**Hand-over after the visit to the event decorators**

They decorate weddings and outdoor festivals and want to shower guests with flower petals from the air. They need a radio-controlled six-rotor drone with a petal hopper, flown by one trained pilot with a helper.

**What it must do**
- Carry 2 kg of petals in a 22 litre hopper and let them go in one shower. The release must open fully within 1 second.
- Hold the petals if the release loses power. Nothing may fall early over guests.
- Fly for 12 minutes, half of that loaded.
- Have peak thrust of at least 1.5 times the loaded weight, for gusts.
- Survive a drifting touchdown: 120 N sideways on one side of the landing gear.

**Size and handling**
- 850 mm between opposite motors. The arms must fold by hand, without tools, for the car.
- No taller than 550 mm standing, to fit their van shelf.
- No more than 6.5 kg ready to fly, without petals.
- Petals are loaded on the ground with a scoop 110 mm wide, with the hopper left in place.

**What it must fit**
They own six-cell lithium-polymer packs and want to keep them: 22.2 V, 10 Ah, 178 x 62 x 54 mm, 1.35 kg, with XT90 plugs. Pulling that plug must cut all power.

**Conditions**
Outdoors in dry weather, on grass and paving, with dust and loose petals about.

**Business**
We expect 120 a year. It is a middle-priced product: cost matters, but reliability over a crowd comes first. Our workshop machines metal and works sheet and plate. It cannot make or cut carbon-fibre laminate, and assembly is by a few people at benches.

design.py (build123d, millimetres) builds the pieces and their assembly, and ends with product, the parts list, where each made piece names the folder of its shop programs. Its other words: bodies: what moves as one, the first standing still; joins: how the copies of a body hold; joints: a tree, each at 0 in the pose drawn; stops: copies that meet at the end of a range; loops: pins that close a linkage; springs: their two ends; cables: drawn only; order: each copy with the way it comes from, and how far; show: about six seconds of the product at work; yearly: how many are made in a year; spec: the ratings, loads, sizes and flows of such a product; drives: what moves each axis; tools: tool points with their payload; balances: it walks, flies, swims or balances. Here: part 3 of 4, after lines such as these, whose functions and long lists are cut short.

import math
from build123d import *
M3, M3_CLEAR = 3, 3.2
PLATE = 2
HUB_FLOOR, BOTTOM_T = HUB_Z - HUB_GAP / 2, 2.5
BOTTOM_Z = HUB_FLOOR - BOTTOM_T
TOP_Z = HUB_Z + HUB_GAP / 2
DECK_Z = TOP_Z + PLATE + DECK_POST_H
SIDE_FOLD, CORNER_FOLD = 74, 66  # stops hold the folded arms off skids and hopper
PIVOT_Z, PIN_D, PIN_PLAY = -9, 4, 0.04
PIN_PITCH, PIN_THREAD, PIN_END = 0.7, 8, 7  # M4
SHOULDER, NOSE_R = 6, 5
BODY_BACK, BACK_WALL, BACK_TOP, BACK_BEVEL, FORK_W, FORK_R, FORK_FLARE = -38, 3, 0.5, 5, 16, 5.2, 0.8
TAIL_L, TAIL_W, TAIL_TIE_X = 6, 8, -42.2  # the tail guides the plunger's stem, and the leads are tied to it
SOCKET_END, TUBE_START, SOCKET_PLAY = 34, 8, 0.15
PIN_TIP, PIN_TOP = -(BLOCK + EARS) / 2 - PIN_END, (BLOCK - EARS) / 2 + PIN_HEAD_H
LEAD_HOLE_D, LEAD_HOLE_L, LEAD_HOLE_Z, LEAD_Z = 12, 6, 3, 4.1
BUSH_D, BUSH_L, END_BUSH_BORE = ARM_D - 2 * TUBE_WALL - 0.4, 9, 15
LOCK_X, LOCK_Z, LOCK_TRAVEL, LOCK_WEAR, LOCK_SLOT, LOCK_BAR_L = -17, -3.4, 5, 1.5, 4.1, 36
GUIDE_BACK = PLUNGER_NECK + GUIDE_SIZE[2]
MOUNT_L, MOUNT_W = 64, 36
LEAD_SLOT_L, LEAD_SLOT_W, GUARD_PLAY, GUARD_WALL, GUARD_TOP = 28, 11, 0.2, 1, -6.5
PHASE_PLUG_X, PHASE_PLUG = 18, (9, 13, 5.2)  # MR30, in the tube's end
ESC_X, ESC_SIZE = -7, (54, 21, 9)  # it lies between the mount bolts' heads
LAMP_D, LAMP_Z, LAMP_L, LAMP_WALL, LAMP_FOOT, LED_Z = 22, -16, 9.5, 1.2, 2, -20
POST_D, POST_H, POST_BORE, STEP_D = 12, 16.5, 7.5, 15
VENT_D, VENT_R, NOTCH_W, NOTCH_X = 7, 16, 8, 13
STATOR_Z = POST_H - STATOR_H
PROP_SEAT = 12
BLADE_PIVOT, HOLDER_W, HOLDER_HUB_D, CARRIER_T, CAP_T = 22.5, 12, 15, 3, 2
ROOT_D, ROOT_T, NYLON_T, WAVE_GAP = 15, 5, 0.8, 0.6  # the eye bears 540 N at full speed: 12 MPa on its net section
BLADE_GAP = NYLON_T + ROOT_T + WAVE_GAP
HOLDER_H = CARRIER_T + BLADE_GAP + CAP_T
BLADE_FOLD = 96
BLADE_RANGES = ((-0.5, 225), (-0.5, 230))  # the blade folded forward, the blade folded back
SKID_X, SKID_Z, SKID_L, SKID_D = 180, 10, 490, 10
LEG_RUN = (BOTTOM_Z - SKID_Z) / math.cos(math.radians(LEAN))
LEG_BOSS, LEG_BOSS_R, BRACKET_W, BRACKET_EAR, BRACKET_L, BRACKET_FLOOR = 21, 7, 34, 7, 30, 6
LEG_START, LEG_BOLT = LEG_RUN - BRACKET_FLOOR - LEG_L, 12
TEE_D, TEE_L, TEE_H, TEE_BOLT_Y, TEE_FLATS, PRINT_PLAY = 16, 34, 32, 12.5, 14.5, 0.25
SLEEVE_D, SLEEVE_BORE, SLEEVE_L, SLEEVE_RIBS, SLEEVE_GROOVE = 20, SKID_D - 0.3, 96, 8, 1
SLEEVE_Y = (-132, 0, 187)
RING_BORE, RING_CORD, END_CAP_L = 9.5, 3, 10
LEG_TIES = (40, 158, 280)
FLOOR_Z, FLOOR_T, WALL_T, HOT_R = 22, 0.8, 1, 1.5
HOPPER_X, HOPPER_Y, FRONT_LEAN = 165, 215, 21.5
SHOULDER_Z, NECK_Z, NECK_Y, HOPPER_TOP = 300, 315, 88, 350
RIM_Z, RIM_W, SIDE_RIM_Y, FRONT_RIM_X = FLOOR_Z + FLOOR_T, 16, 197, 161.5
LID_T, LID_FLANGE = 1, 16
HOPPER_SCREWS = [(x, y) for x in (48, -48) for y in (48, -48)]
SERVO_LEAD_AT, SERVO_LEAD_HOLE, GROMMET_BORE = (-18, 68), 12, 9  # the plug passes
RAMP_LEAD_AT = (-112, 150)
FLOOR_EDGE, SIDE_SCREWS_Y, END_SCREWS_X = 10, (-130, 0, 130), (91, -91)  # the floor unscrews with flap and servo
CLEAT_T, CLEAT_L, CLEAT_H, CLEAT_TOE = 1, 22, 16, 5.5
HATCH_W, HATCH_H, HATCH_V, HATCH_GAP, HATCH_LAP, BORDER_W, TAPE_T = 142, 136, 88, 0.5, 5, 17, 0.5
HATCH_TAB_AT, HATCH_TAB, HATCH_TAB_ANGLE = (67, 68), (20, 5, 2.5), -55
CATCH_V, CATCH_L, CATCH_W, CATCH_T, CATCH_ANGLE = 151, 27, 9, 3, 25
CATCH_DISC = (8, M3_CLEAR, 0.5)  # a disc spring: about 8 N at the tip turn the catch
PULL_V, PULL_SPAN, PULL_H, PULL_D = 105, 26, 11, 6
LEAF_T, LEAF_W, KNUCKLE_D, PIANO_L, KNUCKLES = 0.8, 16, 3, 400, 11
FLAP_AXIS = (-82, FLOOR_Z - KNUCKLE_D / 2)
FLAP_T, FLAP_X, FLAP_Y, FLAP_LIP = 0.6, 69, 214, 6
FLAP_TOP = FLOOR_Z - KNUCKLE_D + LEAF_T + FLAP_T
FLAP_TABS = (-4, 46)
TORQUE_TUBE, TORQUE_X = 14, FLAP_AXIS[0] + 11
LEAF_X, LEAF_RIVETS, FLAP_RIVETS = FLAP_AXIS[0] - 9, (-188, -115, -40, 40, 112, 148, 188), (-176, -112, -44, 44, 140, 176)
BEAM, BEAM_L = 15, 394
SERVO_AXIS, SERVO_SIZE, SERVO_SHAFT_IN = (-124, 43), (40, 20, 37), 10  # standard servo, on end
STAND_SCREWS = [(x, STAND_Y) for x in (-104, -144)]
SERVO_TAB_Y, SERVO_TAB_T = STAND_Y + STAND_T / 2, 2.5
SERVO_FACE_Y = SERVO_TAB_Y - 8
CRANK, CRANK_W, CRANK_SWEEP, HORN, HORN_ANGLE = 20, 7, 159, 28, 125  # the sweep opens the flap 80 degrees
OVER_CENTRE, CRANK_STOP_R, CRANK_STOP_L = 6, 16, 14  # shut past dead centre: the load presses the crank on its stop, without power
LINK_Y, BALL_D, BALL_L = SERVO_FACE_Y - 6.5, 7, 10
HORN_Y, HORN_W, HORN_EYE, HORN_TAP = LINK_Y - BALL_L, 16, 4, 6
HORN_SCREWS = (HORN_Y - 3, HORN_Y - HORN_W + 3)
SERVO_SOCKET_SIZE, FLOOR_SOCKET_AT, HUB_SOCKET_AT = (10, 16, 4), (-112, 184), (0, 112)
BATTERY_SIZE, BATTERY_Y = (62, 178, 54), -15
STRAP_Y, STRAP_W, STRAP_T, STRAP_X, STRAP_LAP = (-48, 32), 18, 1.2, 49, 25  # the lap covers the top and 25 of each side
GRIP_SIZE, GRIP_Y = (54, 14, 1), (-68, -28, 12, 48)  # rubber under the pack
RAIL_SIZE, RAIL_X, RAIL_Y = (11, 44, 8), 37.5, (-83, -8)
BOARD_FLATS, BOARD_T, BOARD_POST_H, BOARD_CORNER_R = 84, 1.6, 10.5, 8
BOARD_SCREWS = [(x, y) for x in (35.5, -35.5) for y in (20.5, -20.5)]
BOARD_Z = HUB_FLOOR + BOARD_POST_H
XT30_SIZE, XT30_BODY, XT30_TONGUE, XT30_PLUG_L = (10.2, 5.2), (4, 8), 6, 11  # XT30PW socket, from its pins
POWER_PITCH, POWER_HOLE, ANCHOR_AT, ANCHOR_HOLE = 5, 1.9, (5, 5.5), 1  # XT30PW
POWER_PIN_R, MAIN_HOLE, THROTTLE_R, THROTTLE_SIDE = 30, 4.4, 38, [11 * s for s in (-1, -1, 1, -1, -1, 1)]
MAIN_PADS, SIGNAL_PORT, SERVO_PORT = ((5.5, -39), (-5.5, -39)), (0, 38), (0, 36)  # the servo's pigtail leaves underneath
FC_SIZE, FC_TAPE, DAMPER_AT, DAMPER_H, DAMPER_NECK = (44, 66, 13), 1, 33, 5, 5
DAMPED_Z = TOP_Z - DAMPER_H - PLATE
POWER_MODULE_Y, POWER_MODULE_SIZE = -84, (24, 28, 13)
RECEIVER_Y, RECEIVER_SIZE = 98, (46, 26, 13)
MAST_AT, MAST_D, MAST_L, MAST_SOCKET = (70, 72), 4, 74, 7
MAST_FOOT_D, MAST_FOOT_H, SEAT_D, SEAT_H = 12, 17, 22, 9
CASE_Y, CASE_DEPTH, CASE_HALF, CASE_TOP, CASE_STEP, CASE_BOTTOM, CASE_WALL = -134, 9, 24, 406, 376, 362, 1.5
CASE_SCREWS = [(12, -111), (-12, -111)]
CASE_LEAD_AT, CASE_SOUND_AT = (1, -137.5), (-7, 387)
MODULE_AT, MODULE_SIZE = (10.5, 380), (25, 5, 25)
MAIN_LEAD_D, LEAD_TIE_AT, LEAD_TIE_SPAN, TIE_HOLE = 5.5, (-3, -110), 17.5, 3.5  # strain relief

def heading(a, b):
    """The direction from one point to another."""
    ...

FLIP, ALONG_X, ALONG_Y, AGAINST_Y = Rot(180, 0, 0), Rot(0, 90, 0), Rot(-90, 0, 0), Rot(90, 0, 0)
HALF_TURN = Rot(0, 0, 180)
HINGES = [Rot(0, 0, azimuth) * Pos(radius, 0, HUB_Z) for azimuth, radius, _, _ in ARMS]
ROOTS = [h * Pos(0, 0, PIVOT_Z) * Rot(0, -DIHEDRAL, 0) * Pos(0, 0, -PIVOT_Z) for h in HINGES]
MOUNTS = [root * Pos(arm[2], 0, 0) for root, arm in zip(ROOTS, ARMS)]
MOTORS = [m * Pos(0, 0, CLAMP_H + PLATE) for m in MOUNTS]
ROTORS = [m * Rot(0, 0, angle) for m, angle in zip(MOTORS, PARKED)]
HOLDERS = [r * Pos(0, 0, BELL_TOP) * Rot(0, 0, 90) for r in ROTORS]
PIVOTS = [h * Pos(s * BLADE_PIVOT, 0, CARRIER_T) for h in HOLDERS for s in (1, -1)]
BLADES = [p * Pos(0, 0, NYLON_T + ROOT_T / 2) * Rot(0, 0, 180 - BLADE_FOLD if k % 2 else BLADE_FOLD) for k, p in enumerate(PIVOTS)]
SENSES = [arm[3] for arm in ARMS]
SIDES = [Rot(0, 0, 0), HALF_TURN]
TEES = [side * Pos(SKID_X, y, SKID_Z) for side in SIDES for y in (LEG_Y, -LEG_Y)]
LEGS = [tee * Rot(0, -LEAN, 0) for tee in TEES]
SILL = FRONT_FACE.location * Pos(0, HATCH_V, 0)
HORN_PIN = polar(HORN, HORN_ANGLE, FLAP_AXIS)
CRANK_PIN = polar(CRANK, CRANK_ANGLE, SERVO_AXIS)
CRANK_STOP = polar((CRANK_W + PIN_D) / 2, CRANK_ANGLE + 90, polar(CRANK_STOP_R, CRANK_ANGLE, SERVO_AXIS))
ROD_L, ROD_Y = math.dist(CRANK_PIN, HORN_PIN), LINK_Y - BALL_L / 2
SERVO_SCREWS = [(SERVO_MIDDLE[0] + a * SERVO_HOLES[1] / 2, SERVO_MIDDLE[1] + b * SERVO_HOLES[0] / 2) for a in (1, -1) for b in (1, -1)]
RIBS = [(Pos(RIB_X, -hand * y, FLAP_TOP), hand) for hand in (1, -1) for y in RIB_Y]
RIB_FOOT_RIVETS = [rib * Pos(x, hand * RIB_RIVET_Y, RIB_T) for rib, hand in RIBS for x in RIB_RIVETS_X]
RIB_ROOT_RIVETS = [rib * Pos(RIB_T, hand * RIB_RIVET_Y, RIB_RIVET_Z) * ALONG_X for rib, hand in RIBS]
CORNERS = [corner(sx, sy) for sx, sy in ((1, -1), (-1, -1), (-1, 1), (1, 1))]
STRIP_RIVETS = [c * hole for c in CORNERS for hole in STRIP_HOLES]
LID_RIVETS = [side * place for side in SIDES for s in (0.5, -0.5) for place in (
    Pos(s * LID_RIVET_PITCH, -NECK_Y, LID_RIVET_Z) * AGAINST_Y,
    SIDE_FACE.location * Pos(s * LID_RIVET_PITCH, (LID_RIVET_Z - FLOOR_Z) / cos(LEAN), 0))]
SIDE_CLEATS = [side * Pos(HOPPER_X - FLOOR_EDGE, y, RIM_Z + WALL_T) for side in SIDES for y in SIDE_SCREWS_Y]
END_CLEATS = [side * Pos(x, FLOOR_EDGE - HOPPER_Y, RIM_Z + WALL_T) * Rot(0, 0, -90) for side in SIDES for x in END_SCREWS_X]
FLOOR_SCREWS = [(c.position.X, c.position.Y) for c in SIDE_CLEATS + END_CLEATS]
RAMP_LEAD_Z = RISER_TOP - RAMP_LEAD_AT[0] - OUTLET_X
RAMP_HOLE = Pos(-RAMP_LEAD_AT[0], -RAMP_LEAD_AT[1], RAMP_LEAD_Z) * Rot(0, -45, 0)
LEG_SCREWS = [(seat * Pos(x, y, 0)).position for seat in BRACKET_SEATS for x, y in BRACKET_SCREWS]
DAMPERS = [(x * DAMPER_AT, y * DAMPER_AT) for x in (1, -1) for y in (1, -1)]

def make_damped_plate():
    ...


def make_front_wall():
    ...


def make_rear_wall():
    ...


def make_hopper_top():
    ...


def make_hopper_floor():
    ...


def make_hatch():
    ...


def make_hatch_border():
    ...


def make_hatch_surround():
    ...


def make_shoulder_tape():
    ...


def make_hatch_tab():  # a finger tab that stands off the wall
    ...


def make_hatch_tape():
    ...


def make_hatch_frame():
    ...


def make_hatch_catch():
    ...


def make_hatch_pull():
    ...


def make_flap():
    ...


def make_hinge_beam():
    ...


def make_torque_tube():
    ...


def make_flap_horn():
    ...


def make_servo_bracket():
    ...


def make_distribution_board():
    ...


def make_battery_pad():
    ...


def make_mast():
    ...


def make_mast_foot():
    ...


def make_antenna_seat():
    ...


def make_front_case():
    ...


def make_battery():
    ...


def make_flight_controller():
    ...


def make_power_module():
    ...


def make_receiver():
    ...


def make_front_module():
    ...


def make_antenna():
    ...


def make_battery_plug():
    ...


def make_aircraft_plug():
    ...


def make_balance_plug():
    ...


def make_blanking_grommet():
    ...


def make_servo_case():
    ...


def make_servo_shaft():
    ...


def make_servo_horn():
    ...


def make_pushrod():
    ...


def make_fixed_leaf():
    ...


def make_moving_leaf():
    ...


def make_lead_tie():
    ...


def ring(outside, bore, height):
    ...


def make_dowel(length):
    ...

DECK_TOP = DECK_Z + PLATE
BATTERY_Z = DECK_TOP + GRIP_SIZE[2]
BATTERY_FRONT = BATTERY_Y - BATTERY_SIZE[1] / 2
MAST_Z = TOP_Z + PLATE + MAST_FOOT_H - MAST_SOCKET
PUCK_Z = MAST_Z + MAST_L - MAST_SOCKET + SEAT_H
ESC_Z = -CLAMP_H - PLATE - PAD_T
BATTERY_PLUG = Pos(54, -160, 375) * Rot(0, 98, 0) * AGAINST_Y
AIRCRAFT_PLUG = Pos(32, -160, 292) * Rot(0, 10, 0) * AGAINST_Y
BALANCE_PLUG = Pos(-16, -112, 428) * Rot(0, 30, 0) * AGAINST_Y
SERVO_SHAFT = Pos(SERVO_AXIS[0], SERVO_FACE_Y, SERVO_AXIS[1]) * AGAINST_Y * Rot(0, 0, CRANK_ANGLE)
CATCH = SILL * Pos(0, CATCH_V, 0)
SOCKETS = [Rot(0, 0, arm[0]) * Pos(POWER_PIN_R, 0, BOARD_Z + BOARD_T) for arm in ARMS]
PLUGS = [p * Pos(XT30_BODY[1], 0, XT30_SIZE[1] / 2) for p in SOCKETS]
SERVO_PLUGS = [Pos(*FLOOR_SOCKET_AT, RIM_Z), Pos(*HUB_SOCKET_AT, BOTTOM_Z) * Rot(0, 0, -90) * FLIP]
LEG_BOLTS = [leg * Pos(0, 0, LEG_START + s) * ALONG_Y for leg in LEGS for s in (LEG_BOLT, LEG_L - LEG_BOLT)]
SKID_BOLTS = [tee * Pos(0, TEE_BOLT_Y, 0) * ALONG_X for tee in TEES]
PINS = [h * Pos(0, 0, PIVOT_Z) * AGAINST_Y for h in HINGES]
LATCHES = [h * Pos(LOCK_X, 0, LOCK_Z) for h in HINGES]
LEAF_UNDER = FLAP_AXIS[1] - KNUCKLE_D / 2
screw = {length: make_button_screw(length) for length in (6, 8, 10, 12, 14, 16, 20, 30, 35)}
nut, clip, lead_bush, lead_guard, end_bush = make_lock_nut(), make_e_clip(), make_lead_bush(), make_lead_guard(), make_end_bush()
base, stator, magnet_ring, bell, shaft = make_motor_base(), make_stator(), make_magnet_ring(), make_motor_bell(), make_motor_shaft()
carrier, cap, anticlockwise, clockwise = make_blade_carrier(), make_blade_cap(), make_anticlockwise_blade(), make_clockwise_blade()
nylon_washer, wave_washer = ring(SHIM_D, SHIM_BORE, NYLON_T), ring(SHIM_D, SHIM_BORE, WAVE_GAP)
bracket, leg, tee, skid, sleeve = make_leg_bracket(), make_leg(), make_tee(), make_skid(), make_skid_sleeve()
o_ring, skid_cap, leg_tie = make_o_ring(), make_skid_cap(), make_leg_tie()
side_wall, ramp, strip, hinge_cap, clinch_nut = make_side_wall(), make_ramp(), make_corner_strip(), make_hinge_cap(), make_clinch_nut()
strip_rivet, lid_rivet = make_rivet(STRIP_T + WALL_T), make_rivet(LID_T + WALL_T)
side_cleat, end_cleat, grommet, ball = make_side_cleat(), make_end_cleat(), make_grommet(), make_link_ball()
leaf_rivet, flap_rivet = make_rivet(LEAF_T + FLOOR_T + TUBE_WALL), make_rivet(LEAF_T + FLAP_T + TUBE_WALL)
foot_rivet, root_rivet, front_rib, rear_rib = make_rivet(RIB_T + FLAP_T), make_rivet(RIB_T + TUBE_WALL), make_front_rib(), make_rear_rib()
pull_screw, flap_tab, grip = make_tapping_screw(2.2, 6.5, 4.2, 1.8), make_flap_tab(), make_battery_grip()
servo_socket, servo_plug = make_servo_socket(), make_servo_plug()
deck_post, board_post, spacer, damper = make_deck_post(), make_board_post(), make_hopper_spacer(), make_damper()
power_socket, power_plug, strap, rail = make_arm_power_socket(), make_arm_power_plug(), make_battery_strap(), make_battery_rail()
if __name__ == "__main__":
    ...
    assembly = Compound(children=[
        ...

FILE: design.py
        *[r * magnet_ring for r in ROTORS],  # Magnet ring
        *[r * bell for r in ROTORS],  # Motor bell
        *[m * shaft for m in MOTORS],  # Motor shaft
        *[m * Pos(0, 0, -0.65) * clip for m in MOTORS],  # Shaft clip
        *[h * carrier for h in HOLDERS[::2]],  # Red blade carrier
        *[h * carrier for h in HOLDERS[1::2]],  # Black blade carrier
        *[h * Pos(0, 0, CARRIER_T + BLADE_GAP) * cap for h in HOLDERS[::2]],  # Red blade cap
        *[h * Pos(0, 0, CARRIER_T + BLADE_GAP) * cap for h in HOLDERS[1::2]],  # Black blade cap
        *[h * Pos(s * PROP_SEAT / 2, 0, HOLDER_H) * screw[16] for h in HOLDERS for s in (1, -1)],  # Holder screw
        *[b * clockwise for k, b in enumerate(BLADES) if SENSES[k // 2] < 0],  # Clockwise blade
        *[b * anticlockwise for k, b in enumerate(BLADES) if SENSES[k // 2] > 0],  # Anticlockwise blade
        *[p * nylon_washer for p in PIVOTS],  # Blade washer
        *[p * Pos(0, 0, BLADE_GAP - WAVE_GAP) * wave_washer for p in PIVOTS],  # Blade wave washer
        *[p * Pos(0, 0, BLADE_GAP + CAP_T) * screw[8] for p in PIVOTS],  # Blade screw
        *[p * Pos(0, 0, LEG_RUN) * bracket for p in LEGS],  # Leg bracket
        *[Pos(p.X, p.Y, HUB_FLOOR) * screw[8] for p in LEG_SCREWS],  # Bracket screw
        *[p * Pos(0, 0, LEG_START) * leg for p in LEGS],  # Leg
        *[p * tee for p in TEES],  # Tee
        *[p * FLIP * Pos(0, 0, LEG_BOSS / 2) * screw[30] for p in LEG_BOLTS],  # Leg bolt
        *[p * Pos(0, 0, LEG_BOSS / 2) * nut for p in LEG_BOLTS],  # Leg nut
        *[side * Pos(SKID_X, 0, SKID_Z) * skid for side in SIDES],  # Skid
        *[p * Pos(0, 0, TEE_FLATS / 2) * screw[20] for p in SKID_BOLTS],  # Skid bolt
        *[p * FLIP * Pos(0, 0, TEE_FLATS / 2) * nut for p in SKID_BOLTS],  # Skid nut
        *[Pos(x, y, SKID_Z) * ALONG_Y * sleeve for x in (SKID_X, -SKID_X) for y in SLEEVE_Y],  # Skid sleeve
        *[Pos(x, y - (SLEEVE_L + RING_CORD) / 2, SKID_Z) * ALONG_Y * o_ring for x in (SKID_X, -SKID_X) for y in SLEEVE_Y[::2]],  # Sleeve ring
        *[Pos(x, 0, SKID_Z) * end * Pos(0, 0, SKID_L / 2 - END_CAP_L) * skid_cap for x in (SKID_X, -SKID_X) for end in (AGAINST_Y, ALONG_Y)],  # Skid cap
        *[p * Pos(0, 0, s) * leg_tie for p in LEGS for s in LEG_TIES],  # Leg tie
        Pos(0, 0, 0) * make_front_wall(),  # Front wall-1
        HALF_TURN * make_rear_wall(),  # Rear wall-1
        *[side * side_wall for side in SIDES],  # Side wall
        *[side * ramp for side in SIDES],  # Ramp
        *[c * strip for c in CORNERS],  # Corner strip
        *[p * strip_rivet for p in STRIP_RIVETS],  # Strip rivet
        Pos(0, 0, 0) * make_hopper_top(),  # Hopper top-1
        *[p * lid_rivet for p in LID_RIVETS],  # Top rivet
        *[Pos(x, y, HOPPER_TOP - LID_T) * FLIP * clinch_nut for x, y in HOPPER_SCREWS],  # Clinch nut
        *[Pos(x, y, HOPPER_TOP) * spacer for x, y in HOPPER_SCREWS],  # Hopper spacer
        *[Pos(x, y, HUB_FLOOR) * screw[14] for x, y in HOPPER_SCREWS],  # Hopper screw
        Pos(*SERVO_LEAD_AT, HOPPER_TOP) * grommet,  # Grommet-1
        HALF_TURN * RAMP_HOLE * grommet,  # Grommet-2
        RAMP_HOLE * make_blanking_grommet(),  # Blanking grommet-1
        Pos(0, 0, FLOOR_Z) * make_hopper_floor(),  # Hopper floor-1
        *[p * side_cleat for p in SIDE_CLEATS],  # Side cleat
        *[p * end_cleat for p in END_CLEATS],  # End cleat
        *[p * Pos(0, 0, CLEAT_T) * clinch_nut for p in SIDE_CLEATS + END_CLEATS],  # Cleat nut
        *[Pos(x, y, FLOOR_Z) * FLIP * screw[6] for x, y in FLOOR_SCREWS],  # Floor screw
        SILL * make_hatch(),  # Hatch-1
        SILL * make_hatch_border(),  # Hatch border-1
        SILL * make_hatch_tape(),  # Hatch tape-1
        SILL * make_hatch_surround(),  # Hatch surround-1
        SILL * make_shoulder_tape(),  # Shoulder tape-1
        SILL * Pos(*HATCH_TAB_AT, TAPE_T) * Rot(0, 0, HATCH_TAB_ANGLE) * make_hatch_tab(),  # Hatch tab-1
        SILL * Pos(0, 0, -2 * WALL_T) * make_hatch_frame(),  # Hatch frame-1
        SILL * Pos(0, PULL_V, 0) * make_hatch_pull(),  # Hatch pull-1
        *[SILL * Pos(s * PULL_SPAN / 2, PULL_V, -WALL_T) * FLIP * pull_screw for s in (1, -1)],  # Pull screw
        CATCH * Pos(0, 0, TAPE_T) * Rot(0, 0, CATCH_ANGLE) * make_hatch_catch(),  # Hatch catch-1
        CATCH * Pos(0, 0, TAPE_T + CATCH_T) * ring(*CATCH_DISC),  # Catch disc spring-1
        CATCH * Pos(0, 0, TAPE_T + CATCH_T + CATCH_DISC[2]) * screw[12],  # Catch screw-1
        CATCH * Pos(0, 0, -2 * WALL_T) * FLIP * nut,  # Catch nut-1
        Pos(FLAP_AXIS[0], 0, FLAP_AXIS[1]) * make_fixed_leaf(),  # Fixed leaf-1
        Pos(FLAP_AXIS[0], 0, FLAP_AXIS[1]) * make_moving_leaf(),  # Moving leaf-1
        *[Pos(LEAF_X, y, FLOOR_Z - LEAF_T) * FLIP * leaf_rivet for y in LEAF_RIVETS],  # Leaf rivet
        *[Pos(LEAF_X, 0, FLOOR_Z) * side * Pos(0, HOPPER_Y - FLOOR_EDGE, 0) * hinge_cap for side in SIDES],  # Hinge cap
        Pos(0, 0, 0) * make_flap(),  # Flap-1
        Pos(LEAF_X, 0, RIM_Z + BEAM / 2) * make_hinge_beam(),  # Hinge beam-1
        *[Pos(x, -FLAP_Y, FLAP_TOP - 2 * FLAP_T) * flap_tab for x in FLAP_TABS],  # Flap tab
        Pos(TORQUE_X, 0, FLAP_TOP + TORQUE_TUBE / 2) * make_torque_tube(),  # Torque tube-1
        Pos(0, 0, 0) * make_flap_horn(),  # Flap horn-1
        *[Pos(TORQUE_X, y, LEAF_UNDER) * FLIP * flap_rivet for y in FLAP_RIVETS],  # Flap rivet
        *[Pos(TORQUE_X, y, LEAF_UNDER) * FLIP * screw[20] for y in HORN_SCREWS],  # Horn screw
        *[p * front_rib for p, hand in RIBS if hand > 0],  # Front rib
        *[p * rear_rib for p, hand in RIBS if hand < 0],  # Rear rib
        *[p * foot_rivet for p in RIB_FOOT_RIVETS],  # Rib foot rivet
        *[p * root_rivet for p in RIB_ROOT_RIVETS],  # Rib root rivet
        Pos(0, 0, 0) * make_servo_bracket(),  # Servo bracket-1
        *[Pos(x, y, FLOOR_Z) * FLIP * screw[6] for x, y in STAND_SCREWS],  # Stand screw
        Pos(CRANK_STOP[0], SERVO_TAB_Y, CRANK_STOP[1]) * AGAINST_Y * make_dowel(CRANK_STOP_L),  # Crank stop-1
        Pos(0, 0, 0) * make_servo_case(),  # Servo case-1
        *[Pos(x, SERVO_TAB_Y + SERVO_TAB_T, z) * ALONG_Y * screw[8] for x, z in SERVO_SCREWS],  # Servo screw
        SERVO_SHAFT * make_servo_shaft(),  # Servo shaft-1
        SERVO_SHAFT * make_servo_horn(),  # Servo horn-1
        SERVO_SHAFT * Pos(0, 0, SERVO_FACE_Y - LINK_Y) * screw[6],  # Servo horn screw-1
        Pos(CRANK_PIN[0], ROD_Y, CRANK_PIN[1]) * Rot(0, -heading(CRANK_PIN, HORN_PIN), 0) * ALONG_Y * make_pushrod(),  # Pushrod-1
        *[Pos(x, ROD_Y, z) * ALONG_Y * ball for x, z in (CRANK_PIN, HORN_PIN)],  # Link ball
        Pos(CRANK_PIN[0], HORN_Y, CRANK_PIN[1]) * AGAINST_Y * screw[14],  # Crank screw-1
        Pos(HORN_PIN[0], LINK_Y, HORN_PIN[1]) * ALONG_Y * screw[14],  # Link screw-1
        *[p * servo_socket for p in SERVO_PLUGS],  # Servo socket
        *[p * servo_plug for p in SERVO_PLUGS],  # Servo plug
        Pos(0, 0, BOARD_Z) * make_distribution_board(),  # Distribution board-1
        *[Pos(x, y, HUB_FLOOR) * board_post for x, y in BOARD_SCREWS],  # Board post
        *[Pos(x, y, BOTTOM_Z) * FLIP * screw[8] for x, y in BOARD_SCREWS],  # Board post screw
        *[Pos(x, y, BOARD_Z + BOARD_T) * screw[6] for x, y in BOARD_SCREWS],  # Board screw
        *[p * power_socket for p in SOCKETS],  # Arm power socket
        *[p * power_plug for p in PLUGS],  # Arm power plug
        Pos(0, POWER_MODULE_Y, HUB_FLOOR) * make_power_module(),  # Power module-1
        Pos(*LEAD_TIE_AT, BOTTOM_Z) * make_lead_tie(),  # Lead tie-1
        Pos(0, RECEIVER_Y, HUB_FLOOR) * make_receiver(),  # Receiver-1
        Pos(0, 0, DAMPED_Z) * make_damped_plate(),  # Damped plate-1
        *[Pos(x, y, DAMPED_Z) * damper for x, y in DAMPERS],  # Damper
        Pos(0, 0, DAMPED_Z + PLATE) * make_flight_controller(),  # Flight controller-1
        Pos(*MAST_AT, TOP_Z + PLATE) * make_mast_foot(),  # Mast foot-1
        Pos(*MAST_AT, TOP_Z) * FLIP * screw[8],  # Mast screw-1
        Pos(*MAST_AT, MAST_Z) * make_mast(),  # Mast-1
        Pos(*MAST_AT, PUCK_Z - SEAT_H) * make_antenna_seat(),  # Antenna seat-1
        Pos(*MAST_AT, PUCK_Z) * make_antenna(),  # Antenna-1
        Pos(0, 0, 0) * make_front_case(),  # Front case-1
        *[Pos(x, y, TOP_Z + PLATE + 3) * screw[10] for x, y in CASE_SCREWS],  # Case screw
        *[Pos(x, y, TOP_Z) * FLIP * nut for x, y in CASE_SCREWS],  # Case nut
        Pos(MODULE_AT[0], CASE_Y - CASE_DEPTH, MODULE_AT[1]) * make_front_module(),  # Front module-1
        Pos(0, BATTERY_Y, BATTERY_Z) * make_battery(),  # Battery-1
        Pos(-2, BATTERY_FRONT, BATTERY_Z + 29) * AGAINST_Y * make_battery_pad(),  # Battery pad-1
        *[Pos(0, y, DECK_Z) * strap for y in STRAP_Y],  # Battery strap
        *[Pos(s * RAIL_X, y, DECK_TOP) * rail for s in (1, -1) for y in RAIL_Y],  # Battery rail
        *[Pos(0, y, DECK_TOP) * grip for y in GRIP_Y],  # Battery grip
        BATTERY_PLUG * make_battery_plug(),  # Battery plug-1
        AIRCRAFT_PLUG * make_aircraft_plug(),  # Aircraft plug-1

        BALANCE_PLUG * make_balance_plug(),  # Balance plug-1
    ])

# ---- The product: pieces, bodies, joints, wiring and order of assembly
LAMINATE, ALU, HARD_ALU, SHEET_ALU, STAINLESS = "phenolic laminate", "aluminium 6061-T6", "aluminium 7075-T6", "aluminium 5052-H32", "stainless steel 303"
CARBON, MATT, WHITE = "#1b1c1e plastic", "#1d2022 plastic", "#f0f0ec plastic"
BLACK, GRAPHITE, RED, PAINTED = "#18181a anodised", "#28282b anodised", "#9c1428 anodised", "#18181a paint"
NUT, X, Y, Z = "ISO10511 M3", (1, 0, 0), (0, 1, 0), (0, 0, 1)
MINUS_X, MINUS_Y, MINUS_Z = (-1, 0, 0), (0, -1, 0), (0, 0, -1)
ORIGIN = Location()


def at(place, x=0, y=0, z=0):
    return [round(v, 4) for v in (place * Pos(x, y, z)).position]


def way(place, direction):
    return [round(v, 6) for v in ((place * Pos(*direction)).position - place.position).normalized()]


def copies(name, first, count=1):
    return [f"{name}-{first + k}" for k in range(count)]


def made(name, material, finish, **more):
    return {name: {"folder": name.lower().replace(" ", "_"), "material": material, "finish": finish, **more}}


def bought(name, what, finish=None, **more):
    return {name: {"bought": what, **({"finish": finish} if finish else {}), **more}}


def bolts(name, length):  # into a lock nut
    return bought(name, f"ISO7380 M3x{length}", "blackened steel")


def screws(name, length):  # into tapped metal
    return bought(name, f"ISO7380 M3x{length} with locking patch", "blackened steel")


def tapped(start, end, male=False):
    return {"male": male, "d": M3, "pitch": 0.5, "from": list(start), "to": list(end)}


def put(names, place=None, direction=Z, travel=30, **more):
    step = {"put": [names] if isinstance(names, str) else names, **more}
    return {**step, "from": way(place, direction), "travel": travel} if place is not None else step


MOTOR_SET, SERVO = "frameless brushless outrunner motor 4110, 24N22P, 400 rpm/V, 22.2 V 500 W", "digital servo 40 x 20, metal gears, stall cut-out, 5 V 2 A, 2.1 N m, 180 degrees"
PIANO, SPRING_STRIP = "aluminium piano hinge 32 x 0.8 x 400, reverse assembled", "stainless spring steel 301"
BALL_LINK = "M3 turnbuckle with two ball ends, 42 to 50 between centres"
CARRIER_THREADS = [tapped((s * BLADE_PIVOT, 0, CARRIER_T + BLADE_GAP), (s * BLADE_PIVOT, 0, 0)) for s in (1, -1)]
PIN_THREADS = [{"male": True, "d": PIN_D, "pitch": PIN_PITCH, "from": [0, 0, PIN_TIP + PIN_THREAD], "to": [0, 0, PIN_TIP]}]
pieces = {
    **made("Bottom plate", HARD_ALU, BLACK), **made("Top plate", LAMINATE, CARBON), **made("Battery deck", LAMINATE, CARBON),
    **made("Damped plate", LAMINATE, CARBON), **made("Motor plate", LAMINATE, CARBON), **made("Controller plate", LAMINATE, CARBON),
    **made("Deck post", ALU, RED), **made("Board post", ALU, RED), **made("Hopper spacer", ALU, BLACK),
    **made("Hinge body", ALU, BLACK), **made("Arm socket", HARD_ALU, BLACK), **made("Pivot pin", STAINLESS, "stainless steel", threads=PIN_THREADS),
    **made("Latch plunger", STAINLESS, "stainless steel"), **made("Latch spring", "stainless steel 304", "stainless steel"),
    **made("Side arm", ALU, GRAPHITE), **made("Corner arm", ALU, GRAPHITE), **made("Tube clamp", ALU, BLACK),
    **made("Controller pad", "foam", "black foam"), **made("Lamp cap", "PA12", WHITE), **made("Lead bush", "PA12", MATT), **made("End bush", "PA12", MATT),
    **made("Lead guard", "PA12", MATT), **made("Battery grip", "rubber", "black rubber"),
    **made("Motor base", ALU, "aluminium"), **made("Motor bell", HARD_ALU, "aluminium"), **made("Motor shaft", "stainless steel 420", "stainless steel"),
    **made("Red blade carrier", HARD_ALU, RED, folder="blade_carrier", threads=CARRIER_THREADS),
    **made("Black blade carrier", HARD_ALU, BLACK, folder="blade_carrier", threads=CARRIER_THREADS),
    **made("Red blade cap", HARD_ALU, RED, folder="blade_cap"), **made("Black blade cap", HARD_ALU, BLACK, folder="blade_cap"),
    **made("Clockwise blade", "PA6-GF30", "#30363e plastic"), **made("Anticlockwise blade", "PA6-GF30", "#30363e plastic"),
    **made("Leg bracket", ALU, BLACK), **made("Leg", ALU, BLACK), **made("Tee", "PA12", MATT), **made("Skid", ALU, BLACK),
    **made("Skid sleeve", "foam", "#2a2326 rubber"),
    **made("Front wall", "ABS", MATT), **made("Rear wall", "ABS", MATT), **made("Side wall", "ABS", MATT), **made("Ramp", "ABS", MATT),
    **made("Corner strip", SHEET_ALU, BLACK), **made("Hopper top", SHEET_ALU, BLACK), **made("Hopper floor", SHEET_ALU, BLACK),
    **made("Side cleat", SHEET_ALU, "aluminium"), **made("End cleat", SHEET_ALU, "aluminium"),
    **made("Hatch", "ABS", MATT), **made("Hatch border", "ABS", "#22282a plastic"), **made("Hatch tape", "fabric", "#22282a fabric"),
    **made("Hatch surround", "ABS", "#22282a plastic"), **made("Shoulder tape", "fabric", "#22282a fabric"), **made("Hatch tab", "PA12", WHITE),
    **made("Hatch frame", "ABS", MATT), **made("Hatch pull", "PA12", WHITE), **made("Hatch catch", "PA12", WHITE),
    **made("Flap", SHEET_ALU, BLACK), **made("Hinge beam", ALU, "aluminium"), **made("Flap tab", "PA12", WHITE),
    **made("Hinge cap", "PA12", "#c8202a plastic"), **made("Torque tube", ALU, "aluminium"), **made("Flap horn", ALU, "aluminium"),
    **made("Front rib", SHEET_ALU, "aluminium"), **made("Rear rib", SHEET_ALU, "aluminium"),
    **made("Servo bracket", ALU, "aluminium"), **made("Distribution board", "FR4", "green"),
    **made("Mast foot", ALU, BLACK), **made("Mast", HARD_ALU, BLACK), **made("Antenna seat", ALU, "aluminium"), **made("Front case", "PA12", WHITE),
    **made("Battery rail", "foam", "#e4dee2 foam"), **made("Battery pad", "foam", "black foam"),
    **bought("Stator", MOTOR_SET, "copper", material="electrical steel M270-35A", grams=66),
    **bought("Magnet ring", MOTOR_SET, PAINTED, material="steel DC01", grams=27),
    **bought("Bearing outer ring", "BEARING 684"), **bought("Bearing inner ring", "BEARING 684"),
    **bought("Speed controller", "brushless speed controller 40 A, 22.2 V, with 5 V lamp output", "#6e262c plastic", grams=26),
    **bought("Tip lamp", "5 mm white LED with built-in series resistor, 5 V 12 mA", "clear", grams=0.3),
    **bought("Phase socket", "MR30 three-pole socket, 30 A peak", "#e8b030 plastic", grams=1),
    **bought("Phase plug", "MR30 three-pole plug, 30 A peak", "#e8b030 plastic", grams=1),
    **bought("Servo case", SERVO, "black plastic", grams=52), **bought("Servo shaft", SERVO, "brass", grams=3, threads=[tapped((0, 0, 4.5), (0, 0, -1.5))]),
    **bought("Servo horn", "aluminium servo horn, 25-tooth spline, 20 mm", RED, material=ALU, grams=2,
             threads=[tapped((CRANK, 0, SERVO_FACE_Y - LINK_Y), (CRANK, 0, SERVO_FACE_Y - LINK_Y - 3.5))]),
    **bought("Pushrod", BALL_LINK, "black plastic", grams=3), **bought("Link ball", BALL_LINK, "brass", material="brass C360"),
    **bought("Servo socket", "3-pin servo lead socket, 3 A", "black plastic", grams=1), **bought("Servo plug", "3-pin servo lead plug, 3 A", "black plastic", grams=1),
    **bought("Blanking grommet", "rubber blanking grommet 12", "black rubber", material="rubber"),
    **bought("Fixed leaf", PIANO, BLACK, material=SHEET_ALU, grams=22), **bought("Moving leaf", PIANO, BLACK, material=SHEET_ALU, grams=16),
    **bought("Battery", "lithium-polymer pack 6S 22.2 V 10 Ah 25C, with balance lead", "#5878b8 plastic", grams=1350),
    **bought("Battery strap", "hook-and-loop battery strap 18 x 400", "black fabric", material="fabric", grams=8),
    **bought("Battery plug", "XT90 plug, female, 90 A, 120 A peak", "#e8b030 plastic", grams=8),
    **bought("Aircraft plug", "XT90 plug, male, 90 A, 120 A peak", "#e8b030 plastic", grams=8),
    **bought("Balance plug", "7-pin XH balance plug with guard", "#e6dcc8 plastic", grams=2),
    **bought("Arm power socket", "XT30PW board socket, 30 A peak", "#e8b030 plastic", grams=2),
    **bought("Arm power plug", "XT30U plug, 30 A peak", "#e8b030 plastic", grams=2),
    **bought("Power module", "power module 22.2 V 120 A, current sensor and 5 V 3 A output", "black plastic", grams=24),
    **bought("Receiver", "radio receiver 2.4 GHz, 10 channels, 5 V", "black plastic", grams=15),
    **bought("Flight controller", "flight controller 5 V 2.5 W, with gyroscopes, accelerometers and barometer, on foam tape", "black plastic", grams=40),
    **bought("Antenna", "satellite receiver and compass puck, 5 V", WHITE, grams=28),
    **bought("Front module", "status lamp and cell alarm module 25 x 25, 5 V, with relays that open all seven cell inputs when the 5 V goes", "#d08a28 plastic", grams=10),
    **bought("Damper", "rubber vibration damper ball 9 mm", "black rubber", material="silicone"),
    **bought("Grommet", "rubber grommet 12 x 9", "black rubber", material="rubber"),
    **bought("Skid cap", "rubber tube end cap 10 mm", "black rubber", material="rubber"),
    **bought("Sleeve ring", "ORING 9.5x3", "#8c2030 rubber"),
    **bought("Leg tie", "cable tie 3 x 100", WHITE, material="PA6", flexible=True),
    **bought("Lead tie", "cable tie 3 x 100", "black plastic", material="PA6", flexible=True),
    **bought("Hinge tie", "cable tie 3 x 100", "black plastic", material="PA6", flexible=True),
    **bought("Controller tie", "cable tie 3 x 120", "black plastic", material="PA6", flexible=True),
    **bought("Lock bar", "hardened dowel pin ISO 8734 4 m6 x 36", "stainless steel", material="stainless steel 420"),
    **bought("Shaft clip", "DIN6799 3.2"), **bought("Crank stop", "ISO2338 4x14"), **bought("Pivot nut", "ISO10511 M4"),
    **bought("Pivot washer", "self-adhesive nylon washer 10 x 4.2 x 0.5", "black plastic", material="PA6"),
    **bought("Pivot disc spring", "disc spring 10 x 4.2 x 0.6, free height 0.85, 520 N at 0.65", "stainless steel", material=SPRING_STRIP),
    **bought("Blade washer", "nylon shim washer 11 x 6.2 x 0.8", WHITE, material="PA6"),
    **bought("Blade wave washer", "wave spring washer 11 x 6.2 x 0.15, free height 1.4, 20 N at 0.6", "stainless steel", material=SPRING_STRIP),
    **bought("Catch disc spring", "disc spring 8 x 3.2 x 0.4, free height 0.6, 130 N at 0.5", "stainless steel", material=SPRING_STRIP),
    **bought("Clinch nut", "CLINCH M3"), **bought("Cleat nut", "CLINCH M3"),
    **bought("Strip rivet", "RIVET 3x1.5", PAINTED), **bought("Top rivet", "RIVET 3x2", PAINTED),
    **bought("Leaf rivet", "RIVET 3x2.6", PAINTED), **bought("Flap rivet", "RIVET 3x2.4", PAINTED),
    **bought("Rib foot rivet", "RIVET 3x1.4", PAINTED), **bought("Rib root rivet", "RIVET 3x1.8", PAINTED),  # all are blind rivets
    **screws("Servo screw", 8), **screws("Stop screw", 10), **bought("Pull screw", "TAPPING 2.2x6.5"),
    **screws("Post screw", 6), **screws("Deck screw", 6), **screws("Hub screw", 8), **bolts("Arm bolt", 35), **bolts("Mount bolt", 35),
    **screws("Motor screw", 6), **screws("Holder screw", 16), **screws("Blade screw", 8), **screws("Bracket screw", 8), **bolts("Leg bolt", 30), **bolts("Skid bolt", 20),
    **screws("Hopper screw", 14), **bolts("Catch screw", 12), **screws("Horn screw", 20), **screws("Stand screw", 6),
    **screws("Floor screw", 6), **screws("Crank screw", 14), **screws("Link screw", 14),
    **screws("Servo horn screw", 6), **screws("Board screw", 6), **screws("Board post screw", 8), **screws("Mast screw", 8), **bolts("Case screw", 10),
    **{name: {"bought": NUT} for name in ("Arm nut", "Mount nut", "Leg nut", "Skid nut", "Catch nut", "Case nut")},
}

bodies, joins, joints, stops, springs, drives, cables = {"frame": ["Bottom plate-1"]}, [], [], [], [], [], []
arm_groups, propeller_steps, hinge_steps, pin_steps = [], [], [], []
flight, spin = {}, {}


def cable(d, colour, *points):
    cables.append({"d": d, "finish": f"{colour} rubber", "through": [[body, at(place, *p), way(place, v)] for body, place, p, v in points]})


for k, (hinge, root, mount, motor, sense) in enumerate(zip(HINGES, ROOTS, MOUNTS, MOTORS, SENSES)):
    n = k + 1
    one = lambda name: f"{name}-{n}"
    each = lambda name, count: copies(name, k * count + 1, count)
    arm, rotor, latch, fold = f"arm {n}", f"rotor {n}", f"latch {n}", f"fold {n}"
    tube, folded = (f"Corner arm-{k - k // 3}", CORNER_FOLD) if k % 3 else (f"Side arm-{k // 3 + 1}", SIDE_FOLD)
    colour, hand = ("Black", "Anticlockwise") if sense > 0 else ("Red", "Clockwise")
    carrier_copy, cap_copy = f"{colour} blade carrier-{k // 2 + 1}", f"{colour} blade cap-{k // 2 + 1}"
    blades, clamps = copies(f"{hand} blade", k // 2 * 2 + 1, 2), each("Tube clamp", 4)
    outer, inner = each("Bearing outer ring", 2), each("Bearing inner ring", 2)
    bodies[latch] = [one("Latch plunger"), one("Lock bar")]
    bodies[arm] = [tube, *clamps, *outer, *each("Mount bolt", 4), *each("Mount nut", 4), *each("Motor screw", 4), *map(one, (
        "Arm socket", "Lead bush", "End bush", "Arm bolt", "Arm nut", "Motor plate", "Controller plate", "Controller pad", "Speed controller", "Controller tie",
        "Lamp cap", "Tip lamp", "Motor base", "Stator", "Pivot washer", "Lead guard", "Phase socket", "Phase plug"))]
    bodies[rotor] = [*map(one, ("Motor bell", "Magnet ring", "Motor shaft", "Shaft clip")), *inner, carrier_copy, cap_copy,
                     *each("Holder screw", 2), *each("Blade screw", 2), *each("Blade washer", 2), *each("Blade wave washer", 2)]
    joins += [[one("Lock bar"), one("Latch plunger"), "glue"], [one("Pivot washer"), one("Arm socket"), "glue"], [one("Hinge tie"), one("Hinge body"), "tie"],
              [one("Stator"), one("Motor base"), "glue"], [one("Magnet ring"), one("Motor bell"), "glue"],
              [one("Motor shaft"), one("Motor bell"), "press"], [one("Tip lamp"), one("Lamp cap"), "glue"],
              [one("Lamp cap"), one("Controller plate"), "glue"],  # foam tape here and under the controller
              [one("Controller pad"), one("Controller plate"), "glue"], [one("Speed controller"), one("Controller pad"), "glue"],
              [one("Controller tie"), one("Speed controller"), "tie"], [one("Arm power socket"), "Distribution board-1", "solder"],
              [one("Arm power plug"), one("Arm power socket"), "press"],  # plugs that their sprung contacts hold
              [one("Phase plug"), one("Phase socket"), "press"],
              [tube, one("Arm socket"), "glue"], [one("End bush"), tube, "glue"], *[[r, one("Motor base"), "glue"] for r in outer]]
    joints += [
        {"name": latch, "type": "slide", "on": "frame", "moves": latch, "at": at(LATCHES[k]), "axis": way(hinge, MINUS_X), "range": [0, LOCK_TRAVEL]},
        {"name": fold, "type": "hinge", "on": "frame", "moves": arm, "at": at(PINS[k]), "axis": way(hinge, Y), "after": {latch: LOCK_TRAVEL},
         "range": [0, folded], "holds_by": [one("Lock bar"), one("Arm socket")]},
        {"name": rotor, "type": "hinge", "on": arm, "moves": rotor, "at": at(motor, z=POST_H / 2), "axis": way(motor, (0, 0, sense))}]
    stops += [{"joint": latch, "at": 0, "between": [one("Lock bar"), one("Arm socket")]},
              {"joint": latch, "at": LOCK_TRAVEL, "between": [one("Lock bar"), one("Hinge body")]},
              {"joint": fold, "at": 0, "between": [one("Arm socket"), one("Hinge body")]},
              {"joint": fold, "at": folded, "between": [one("Arm socket"), each("Stop screw", 2)[0]]}]
    springs += [{"copy": one("Latch spring"), "from": ["frame", at(hinge, BODY_BACK + BACK_WALL, 0, LOCK_Z)], "to": [latch, at(LATCHES[k], -GUIDE_BACK)]}]
    drives += [{"joint": rotor, "by": [one("Stator"), one("Magnet ring")], "rated": 0.3, "peak": 0.46, "speed": 44400, "brake": False}]
    spin[rotor] = 360
    for j, side in enumerate((-1, 1)):
        blade = f"blade {n}{'ab'[j]}"
        bodies[blade], flight[blade] = [blades[j]], BLADE_FOLD
        joints += [{"name": blade, "type": "hinge", "on": rotor, "moves": blade, "at": at(BLADES[2 * k + j]), "axis": way(motor, (0, 0, side)),
                    "range": list(BLADE_RANGES[side * sense > 0]), "holds_by": [each("Blade wave washer", 2)[j], blades[j]]}]
    hinge_steps += [
        {"group": f"hinge {n}", "steps": [put(one("Hinge body")), put(one("Latch spring"), hinge, X, 50), put(one("Latch plunger"), hinge, X, 50),
                                          put(one("Lock bar"), hinge, Y, 40),
                                          *[put(screw_copy, hinge, side, 15) for screw_copy, side in zip(each("Stop screw", 2), (Y, MINUS_Y))]]},
        put(f"@hinge {n}", ORIGIN, Z, 40)]
    arm_groups += [
        {"group": f"bell {n}", "steps": [put(one("Motor bell")), put(one("Magnet ring"), motor, MINUS_Z), put(one("Motor shaft"), motor, Z)]},
        {"group": f"motor {n}", "steps": [
            put(one("Motor base")), put([outer[0], inner[0]], motor, MINUS_Z, 10), put([outer[1], inner[1]], motor, Z, 10), put(one("Stator"), motor, Z, 20),
            put(f"@bell {n}", motor, Z), put(one("Shaft clip"), motor, MINUS_X), put(one("Motor plate"), motor, MINUS_Z, 10),
            put(each("Motor screw", 4), motor, MINUS_Z, 10)]},
        {"group": f"lamp {n}", "steps": [put(one("Lamp cap")), put(one("Tip lamp"), mount, MINUS_X, 25)]},
        {"group": f"phase plugs {n}", "steps": [put(one("Phase socket")), put(one("Phase plug"), mount, X, 10)]},
        {"group": arm, "steps": [
            put(tube), put(one("Lead bush"), root, MINUS_X, 15), put(one("End bush"), root, X, 10),
            put(one("Arm socket"), root, MINUS_X), put(one("Arm bolt"), root, MINUS_Y, 40), put(one("Arm nut"), root, Y, 10),
            put(one("Pivot washer"), root, Y, 10), put(f"@phase plugs {n}", mount, X, 30),
            put(clamps[2:], mount, MINUS_Z, 15), put(one("Controller plate"), mount, MINUS_Z, 10), put(one("Lead guard"), mount, MINUS_Z, 15),
            put(clamps[:2], mount, Z, 15), put(f"@motor {n}", mount, Z, 15), put(each("Mount bolt", 4), mount, MINUS_Z, 40),
            put(each("Mount nut", 4), mount, Z, 25), put(one("Controller pad"), mount, MINUS_Z, 20), put(one("Speed controller"), mount, MINUS_Z, 20),
            put(one("Controller tie"), in_place="tied"), put(f"@lamp {n}", mount, MINUS_Z, 15)]}]
    pin_steps += [put(f"@{arm}", root, X, 40), put(one("Pivot pin"), hinge, MINUS_Y, 40), put(one("Pivot disc spring"), hinge, Y, 10),
                  put(one("Pivot nut"), hinge, Y, 10)]
    propeller_steps += [
        {"group": f"propeller {n}", "steps": [
            put(carrier_copy), put(each("Blade washer", 2), motor, Z, 10), put(blades[0], motor, Z, 20), put(blades[1], motor, Z, 20),
            put(each("Blade wave washer", 2), motor, Z, 10), put(cap_copy, motor, Z, 10), put(each("Blade screw", 2), motor, Z, 15)]},
        put(f"@propeller {n}", motor, Z, 20), put(each("Holder screw", 2), motor, Z, 20)]

# Supply rails:
#   22.2 V, 33 A hovering empty, 51 A loaded, 110 A in bursts: battery, XT90 pair (pulling it is the hard stop), 10 AWG, power module, board.
#   22.2 V, 20 A peak an arm: 30 A fuse on the board, XT30 plug and 16 AWG pair through hinge and tube, 40 A speed controller, three 16 AWG leads, MR30 plug.
#   5 V 3 A from the power module: flight controller, and through it the receiver, the antenna puck and the front module.
#   5 V 3 A from the board's fused step-down converter: release servo, by a pigtail to a socket under the hub's rear edge, a three-core lead and a plug on the floor.
#   5 V 12 mA from each speed controller: tip lamp, which has its own resistor.
# The pack has no cut-out of its own, which would drop the aircraft: the front module reads each cell at the balance lead and sounds an alarm,
# and the flight controller calls the pilot down at the pack's last fifth and lands on low voltage. Relays in the module open its cell inputs when the 5 V goes.
# The balance lead has seven cores, the antenna's six, the module's four and a throttle lead two
# Signals: six throttle lines and the servo line run from the flight controller by one ribbon to the board, and on by a latched two-pin plug to each arm.
# Black and brown cores are ground, and the orange one is the servo line.
# The power module's two white cores give the pack's current and voltage to the flight controller, which holds the current under 120 A.
# The motors are sensorless and have no brakes; the radio's disarm switch stops them.
# The flight controller passes the release only when armed and 2 m up, and shuts the flap before any landing; a stalled servo cuts itself out.
SLACK_PITCH, SLACK_RISE, SLACK_WAVES = 26, 6.3, 9  # the leads are tied to the hinge body and lie wavy in the tube: 31 mm of slack, of which a fold draws 17
for k, (hinge, root, mount, motor) in enumerate(zip(HINGES, ROOTS, MOUNTS, MOTORS)):
    arm = f"arm {k + 1}"
    throttle = (THROTTLE_R + 2.5 - POWER_PIN_R - XT30_BODY[1], THROTTLE_SIDE[k], 0)
    for d, colour, start, y, z in ((2.8, "red", (XT30_PLUG_L, -POWER_PITCH / 2, 0), -1.45, 0), (2.8, "black", (XT30_PLUG_L, POWER_PITCH / 2, 0), 1.45, 0),
                                   (1.6, "white", throttle, 0, 1.7)):
        cable(d, colour, ("frame", PLUGS[k], start, X), *[("frame", hinge, (x, y, BACK_TOP + 1.45 + z), X) for x in (BODY_BACK - TAIL_L, BODY_BACK + BACK_WALL)],
              *[(arm, root, (x, y, LEAD_Z + z), X) for x in (SHOULDER, TUBE_START + BUSH_L)],
              *[(arm, root, (TUBE_START + BUSH_L + j * SLACK_PITCH, y, SLACK_RISE * (-1) ** j + z), X) for j in range(1, SLACK_WAVES + 1)],
              (arm, mount, (-16, y, 2 + z), X), (arm, mount, (z - 7, y, GUARD_TOP - 0.5), MINUS_Z), (arm, mount, (z - 7, y, ESC_Z), MINUS_Z))
    for y in (2.6, 0, -2.6):
        cable(2.5, "black", (arm, motor, (NOTCH_X + 3, y, STATOR_Z - 1.3), (1, 0, -0.8)), (arm, motor, (22, y, 2.2), X), (arm, motor, (28.5, y, 2.2), X),
              (arm, mount, (36.5, y, 8.5), MINUS_Z), (arm, mount, (PHASE_PLUG_X + PHASE_PLUG[0], y, 0), MINUS_X))
        cable(2.5, "black", (arm, mount, (PHASE_PLUG_X - PHASE_PLUG[0], y, 0), MINUS_X), (arm, mount, (1, y, -8), MINUS_Z), (arm, mount, (1, y, ESC_Z), MINUS_Z))
    for colour, z in (("red", 1), ("black", -1)):
        cable(1.2, colour, (arm, mount, (ESC_X + ESC_SIZE[0] / 2, 0, LED_Z + z), X), (arm, mount, (MOUNT_L / 2 - 4.7, 0, LED_Z + z), X))


def fixed(d, colour, *points):
    cable(d, colour, *[("frame", *p) if isinstance(p[0], Location) else ("frame", ORIGIN, *p) for p in points])


def loom(d, colours, *points):
    """Cores that lie side by side: along x, or along a point's third entry."""
    for k, colour in enumerate(colours):
        shift = (k - (len(colours) - 1) / 2) * (d + 0.1)
        fixed(d, colour, *[(Pos(Vector(*(across or [X])[0]).normalized() * shift), p, v) for p, v, *across in points])


PAIR = ("red", "black")
BOARD_TOP, FC_Z, FC_END = BOARD_Z + BOARD_T, DAMPED_Z + PLATE + FC_TAPE + 4, FC_SIZE[1] / 2
MODULE_BACK, MODULE_FRONT, MODULE_Z = POWER_MODULE_Y + POWER_MODULE_SIZE[1] / 2, POWER_MODULE_Y - POWER_MODULE_SIZE[1] / 2, HUB_FLOOR + 9
for colour, s, (x, y) in zip(PAIR, (1, -1), MAIN_PADS):
    fixed(MAIN_LEAD_D, colour, ((BATTERY_SIZE[0] / 2, -58, 436 + 4 * s), (0.5, -1, -0.1)), ((50, -110, 425 + 4 * s), (0.4, -1, -0.4)),
          ((60 + 5 * s, -146, 402 + 2 * s), (0.1, -0.7, -1)), (BATTERY_PLUG, (0, 5.5 * s, 0), X))
    tied_x, tied_z = LEAD_TIE_AT[0] + x, HUB_FLOOR + MAIN_LEAD_D / 2
    fixed(MAIN_LEAD_D, colour, ((tied_x, MODULE_FRONT, tied_z), MINUS_Y), ((tied_x, -118, tied_z), MINUS_Y), ((x - 5, -136, 348), (0, -0.25, -1)),
          ((x - 3, -145, 319), (0.3, -0.45, -1)), (AIRCRAFT_PLUG, (0, 5.5 * s, 0), X))
    fixed(MAIN_LEAD_D, colour, ((x, MODULE_BACK, MODULE_Z), Y), ((x, -52, BOARD_TOP + 3), Y), ((x, y, BOARD_TOP + MAIN_LEAD_D / 2), Y))
fixed(2.5, "white", ((-BATTERY_SIZE[0] / 2 + 2, BATTERY_FRONT, 446), (-0.6, -1, 0)), ((-38, -112, 444), (-0.2, -1, -0.6)), (BALANCE_PLUG, (-17, 0, 3.5), X))
for colour, s in zip(PAIR, (1, -1)):
    fixed(1.5, colour, (BALANCE_PLUG, (17, s, 3.5), X), ((4 + s, -130, 415), (-0.3, -1, -0.5)), ((CASE_LEAD_AT[0] + s, CASE_LEAD_AT[1], CASE_TOP), MINUS_Z),
          ((CASE_LEAD_AT[0] + s, CASE_LEAD_AT[1], TOP_Z + PLATE), MINUS_Z), ((MODULE_AT[0] - 1.5 + s, CASE_Y - CASE_DEPTH, MODULE_AT[1] + 1.5), (0.3, -1, 0)))
loom(1.4, ("red", "white", "white", "black"), ((0, MODULE_BACK, MODULE_Z + 2), Y), ((0, -50, FC_Z - 4), (0, 1, 0.5)), ((0, -FC_END, FC_Z), Y))
loom(1.2, PAIR, ((MODULE_AT[0], CASE_Y - CASE_DEPTH, MODULE_AT[1] - 1.5), Y), ((6, -120, 379), Y), ((6, -100, 379), Y), ((12, -60, 381), (0, 1, 0.1)), ((12, -FC_END, FC_Z), Y))
loom(1, ("orange", *["white"] * 6, "black"), ((0, SIGNAL_PORT[1] + 2.5, BOARD_TOP + 2), Y), ((3, 47, BOARD_TOP + 2), (0.4, 1, 0)), ((6, 55, 381), Z), ((7, 47, 386), (0, -1, 0.3)), ((8, FC_END, 391), MINUS_Y))
loom(1.2, (*PAIR, "white"), ((-6, RECEIVER_Y - RECEIVER_SIZE[1] / 2, MODULE_Z), MINUS_Y), ((-6, 60, 379), (0, -1, 0.5)), ((-6, FC_END, FC_Z), MINUS_Y))
fixed(2.5, "black", ((MAST_AT[0] - 2, MAST_AT[1] - 14, PUCK_Z), MINUS_Z), ((MAST_AT[0] - 1, MAST_AT[1] - 4, 445), MINUS_Z), ((MAST_AT[0], MAST_AT[1] - 10, 412), (0.1, -0.2, -1)),
      ((MAST_AT[0] + 2, 58, 392), (-0.1, 0, -1)), ((60, 56, 382), MINUS_X), ((30, 52, 384), (-1, -0.2, 0)), ((17, FC_END, FC_Z), MINUS_Y))
SERVO_CORES, (SOCKET_L, SOCKET_T) = ("brown", "red", "orange"), SERVO_SOCKET_SIZE[1:]
on_floor, under_hub = (lambda y, p=p: at(p, 0, y, SOCKET_T / 2) for p in SERVO_PLUGS)
loom(1.3, SERVO_CORES, ((SERVO_AXIS[0] + 4, SERVO_FACE_Y + SERVO_SIZE[2] - 4, SERVO_AXIS[1] - SERVO_SHAFT_IN), MINUS_Z), (on_floor(-SOCKET_L), Y))
loom(1.3, SERVO_CORES, (on_floor(SOCKET_L / 2), Y), ((-116, 200, 36), Z), ((-126, 180, 75), (0, -0.6, 1)), ((-124, 156, 95), (0.5, -0.6, 1), (1, 1, 0)),
     ((*RAMP_LEAD_AT, RAMP_LEAD_Z), (1, 0, 1), Y), ((-102, 140, 165), (0.15, -0.35, 1), (1, 1, 0)), ((-66, 93, 285), (0.35, -0.4, 1)),
     ((*SERVO_LEAD_AT, 338), Z), ((*SERVO_LEAD_AT, HOPPER_TOP), Z), ((SERVO_LEAD_AT[0], SERVO_LEAD_AT[1] + 5, BOTTOM_Z - 3), Y),
     ((-22, 98, BOTTOM_Z - 3), Y), (under_hub(SOCKET_L / 2), X, MINUS_Y))
loom(1.3, SERVO_CORES, (under_hub(-SOCKET_L), X, MINUS_Y), ((27, 101, BOTTOM_Z - 2), MINUS_Y, MINUS_X), ((14, 68, BOTTOM_Z - 2), (-0.4, -1, 0), MINUS_X),
     ((SERVO_PORT[0], SERVO_PORT[1] + 4, BOARD_Z - 2), MINUS_Y, MINUS_X))

# ---- Hopper: hatch, catch and the release linkage
bodies["hatch"] = ["Hatch-1", "Hatch border-1", "Hatch pull-1", "Hatch tab-1", *copies("Pull screw", 1, 2)]
bodies["catch"] = ["Hatch catch-1"]
bodies["crank"] = ["Servo shaft-1", "Servo horn-1", "Servo horn screw-1", "Link ball-1", "Crank screw-1"]
bodies["pushrod"] = ["Pushrod-1"]
RIB_COPIES = [*copies("Front rib", 1, 2), *copies("Rear rib", 1, 2)]
FOOT_RIVETS, ROOT_RIVETS = copies("Rib foot rivet", 1, len(RIB_FOOT_RIVETS)), copies("Rib root rivet", 1, len(RIBS))
bodies["flap"] = ["Flap-1", "Moving leaf-1", "Torque tube-1", "Flap horn-1", "Link ball-2", "Link screw-1", *RIB_COPIES, *FOOT_RIVETS, *ROOT_RIVETS,
                  *copies("Flap tab", 1, 2), *copies("Flap rivet", 1, len(FLAP_RIVETS)), *copies("Horn screw", 1, 2)]
joints += [
    {"name": "catch", "type": "hinge", "on": "frame", "moves": "catch", "at": at(CATCH), "axis": way(CATCH, Z), "holds_by": ["Catch disc spring-1", "Hatch catch-1"]},
    {"name": "hatch", "type": "hinge", "on": "frame", "moves": "hatch", "at": at(SILL, 0, -HATCH_GAP / 2, TAPE_T / 2), "axis": way(SILL, X), "range": [0, 160],
     "after": {"catch": 90}, "flexes": "Hatch tape-1", "holds_by": ["Hatch catch-1", "Hatch border-1"]},
    {"name": "release", "type": "hinge", "on": "frame", "moves": "crank", "at": at(SERVO_SHAFT), "axis": Y, "range": [0, CRANK_SWEEP]},
    {"name": "pushrod", "type": "hinge", "on": "crank", "moves": "pushrod", "at": [CRANK_PIN[0], ROD_Y, CRANK_PIN[1]], "axis": Y},
    {"name": "flap", "type": "hinge", "on": "frame", "moves": "flap", "at": [FLAP_AXIS[0], 0, FLAP_AXIS[1]], "axis": Y}]
stops += [{"joint": "hatch", "at": 0, "between": ["Hatch-1", "Hatch frame-1"]}, {"joint": "release", "at": 0, "between": ["Servo horn-1", "Crank stop-1"]}]
drives += [{"joint": "release", "by": ["Servo case-1", "Servo shaft-1"], "rated": 1.4, "peak": 2.1, "speed": 400, "brake": False}]
WALLS = ["Front wall-1", "Rear wall-1", "Side wall-1", "Side wall-2"]
CLEATS = [*copies("Side cleat", 1, len(SIDE_CLEATS)), *copies("End cleat", 1, len(END_CLEATS))]
joins += [[a, b, "glue"] for a, b in [
    ("Ramp-1", "Side wall-1"), ("Ramp-2", "Side wall-2"), *[(ramp, wall) for ramp in copies("Ramp", 1, 2) for wall in WALLS[:2]],
    ("Hatch frame-1", "Front wall-1"), ("Hatch border-1", "Hatch-1"), ("Hatch tape-1", "Front wall-1"), ("Hatch tape-1", "Hatch-1"),
    ("Hatch surround-1", "Front wall-1"), ("Shoulder tape-1", "Front wall-1"), ("Hatch tab-1", "Hatch border-1"), *[(rib, "Torque tube-1") for rib in RIB_COPIES],
    ("Flap tab-1", "Flap-1"), ("Flap tab-2", "Flap-1"), ("Hinge cap-1", "Hopper floor-1"), ("Hinge cap-2", "Hopper floor-1"), ("Mast-1", "Mast foot-1"), ("Antenna seat-1", "Mast-1"),
    *[(c, WALLS[w]) for c, w in zip(CLEATS, (2, 2, 2, 3, 3, 3, 0, 0, 1, 1))],
    *[(f"Corner strip-{k + 1}", WALLS[w]) for k, pair in enumerate(((0, 2), (0, 3), (1, 3), (1, 2))) for w in pair]]]
joins += [[a, b, "glue"] for a, b in [  # adhesive tape, which peels off
    ("Power module-1", "Bottom plate-1"), ("Receiver-1", "Bottom plate-1"), ("Flight controller-1", "Damped plate-1"), ("Antenna-1", "Antenna seat-1"),
    ("Front module-1", "Front case-1"), ("Servo socket-1", "Hopper floor-1"), ("Servo socket-2", "Bottom plate-1"), ("Battery pad-1", "Battery-1"),
    *[(r, "Battery deck-1") for r in copies("Battery rail", 1, 4) + copies("Battery grip", 1, 4)]]]
joins += [[c, "Hopper top-1", "press"] for c in copies("Clinch nut", 1, 4)] + [[f"Cleat nut-{k + 1}", c, "press"] for k, c in enumerate(CLEATS)]
joins += [["Crank stop-1", "Servo bracket-1", "press"]]
joins += [["Servo horn-1", "Servo shaft-1", "press"]]  # a spline, kept on by the screw
joins += [[f"Servo plug-{n}", f"Servo socket-{n}", "press"] for n in (1, 2)]  # plugs that their sprung contacts hold
joins += [[f"{name}-{k + 1}", f"Skid-{k // 2 + 1}", "press"] for name in ("Sleeve ring", "Skid cap") for k in range(4)]  # rubber, stretched on
joins += [["Grommet-1", "Hopper top-1", "snap"], ["Grommet-2", "Ramp-2", "snap"], ["Blanking grommet-1", "Ramp-1", "snap"],
          *[[d, plate, "snap"] for d in copies("Damper", 1, 4) for plate in ("Top plate-1", "Damped plate-1")]]
joins += [["Lead tie-1", "Bottom plate-1", "tie"], *[[f"Leg tie-{k + 1}", f"Leg-{k // 3 + 1}", "tie"] for k in range(12)]]
joins += [[s, "Battery-1", "tie"] for s in copies("Battery strap", 1, 2)]  # hook-and-loop straps

# ---- Order of assembly
gear_steps = []
for s, side in enumerate(SIDES):
    rear_tee, front_tee = (f"Tee-{2 * s + 1 + j}" for j in ((0, 1), (1, 0))[s])
    sleeves, rings, caps = copies("Skid sleeve", 3 * s + 1, 3), copies("Sleeve ring", 2 * s + 1, 2), copies("Skid cap", 2 * s + 1, 2)
    lower, upper = ([4 * s + j, 4 * s + 2 + j] for j in (1, 2))
    bolt = lambda n: [put(f"Leg bolt-{n}", LEG_BOLTS[n - 1], MINUS_Z), put(f"Leg nut-{n}", LEG_BOLTS[n - 1], Z, 14)]
    gear_steps += [
        {"group": f"gear {s + 1}", "steps": [
            put(f"Skid-{s + 1}"), put(sleeves[1], ORIGIN, Y, 300), put(rear_tee, ORIGIN, Y, 200), put(front_tee, ORIGIN, MINUS_Y, 200),
            put(copies("Skid bolt", 2 * s + 1, 2), side, X, 25), put(copies("Skid nut", 2 * s + 1, 2), side, MINUS_X, 10),
            put(sleeves[0], ORIGIN, MINUS_Y, 170), put(rings[0], ORIGIN, MINUS_Y, 70), put(caps[0], ORIGIN, MINUS_Y, 15),
            put(rings[1], ORIGIN, Y, 115), put(sleeves[2], ORIGIN, Y, 110), put(caps[1], ORIGIN, Y, 15),
            put(copies("Leg", 2 * s + 1, 2), LEGS[2 * s], Z), *bolt(lower[0]), *bolt(lower[1])]},
        put(f"@gear {s + 1}", LEGS[2 * s], MINUS_Z), *bolt(upper[0]), *bolt(upper[1])]
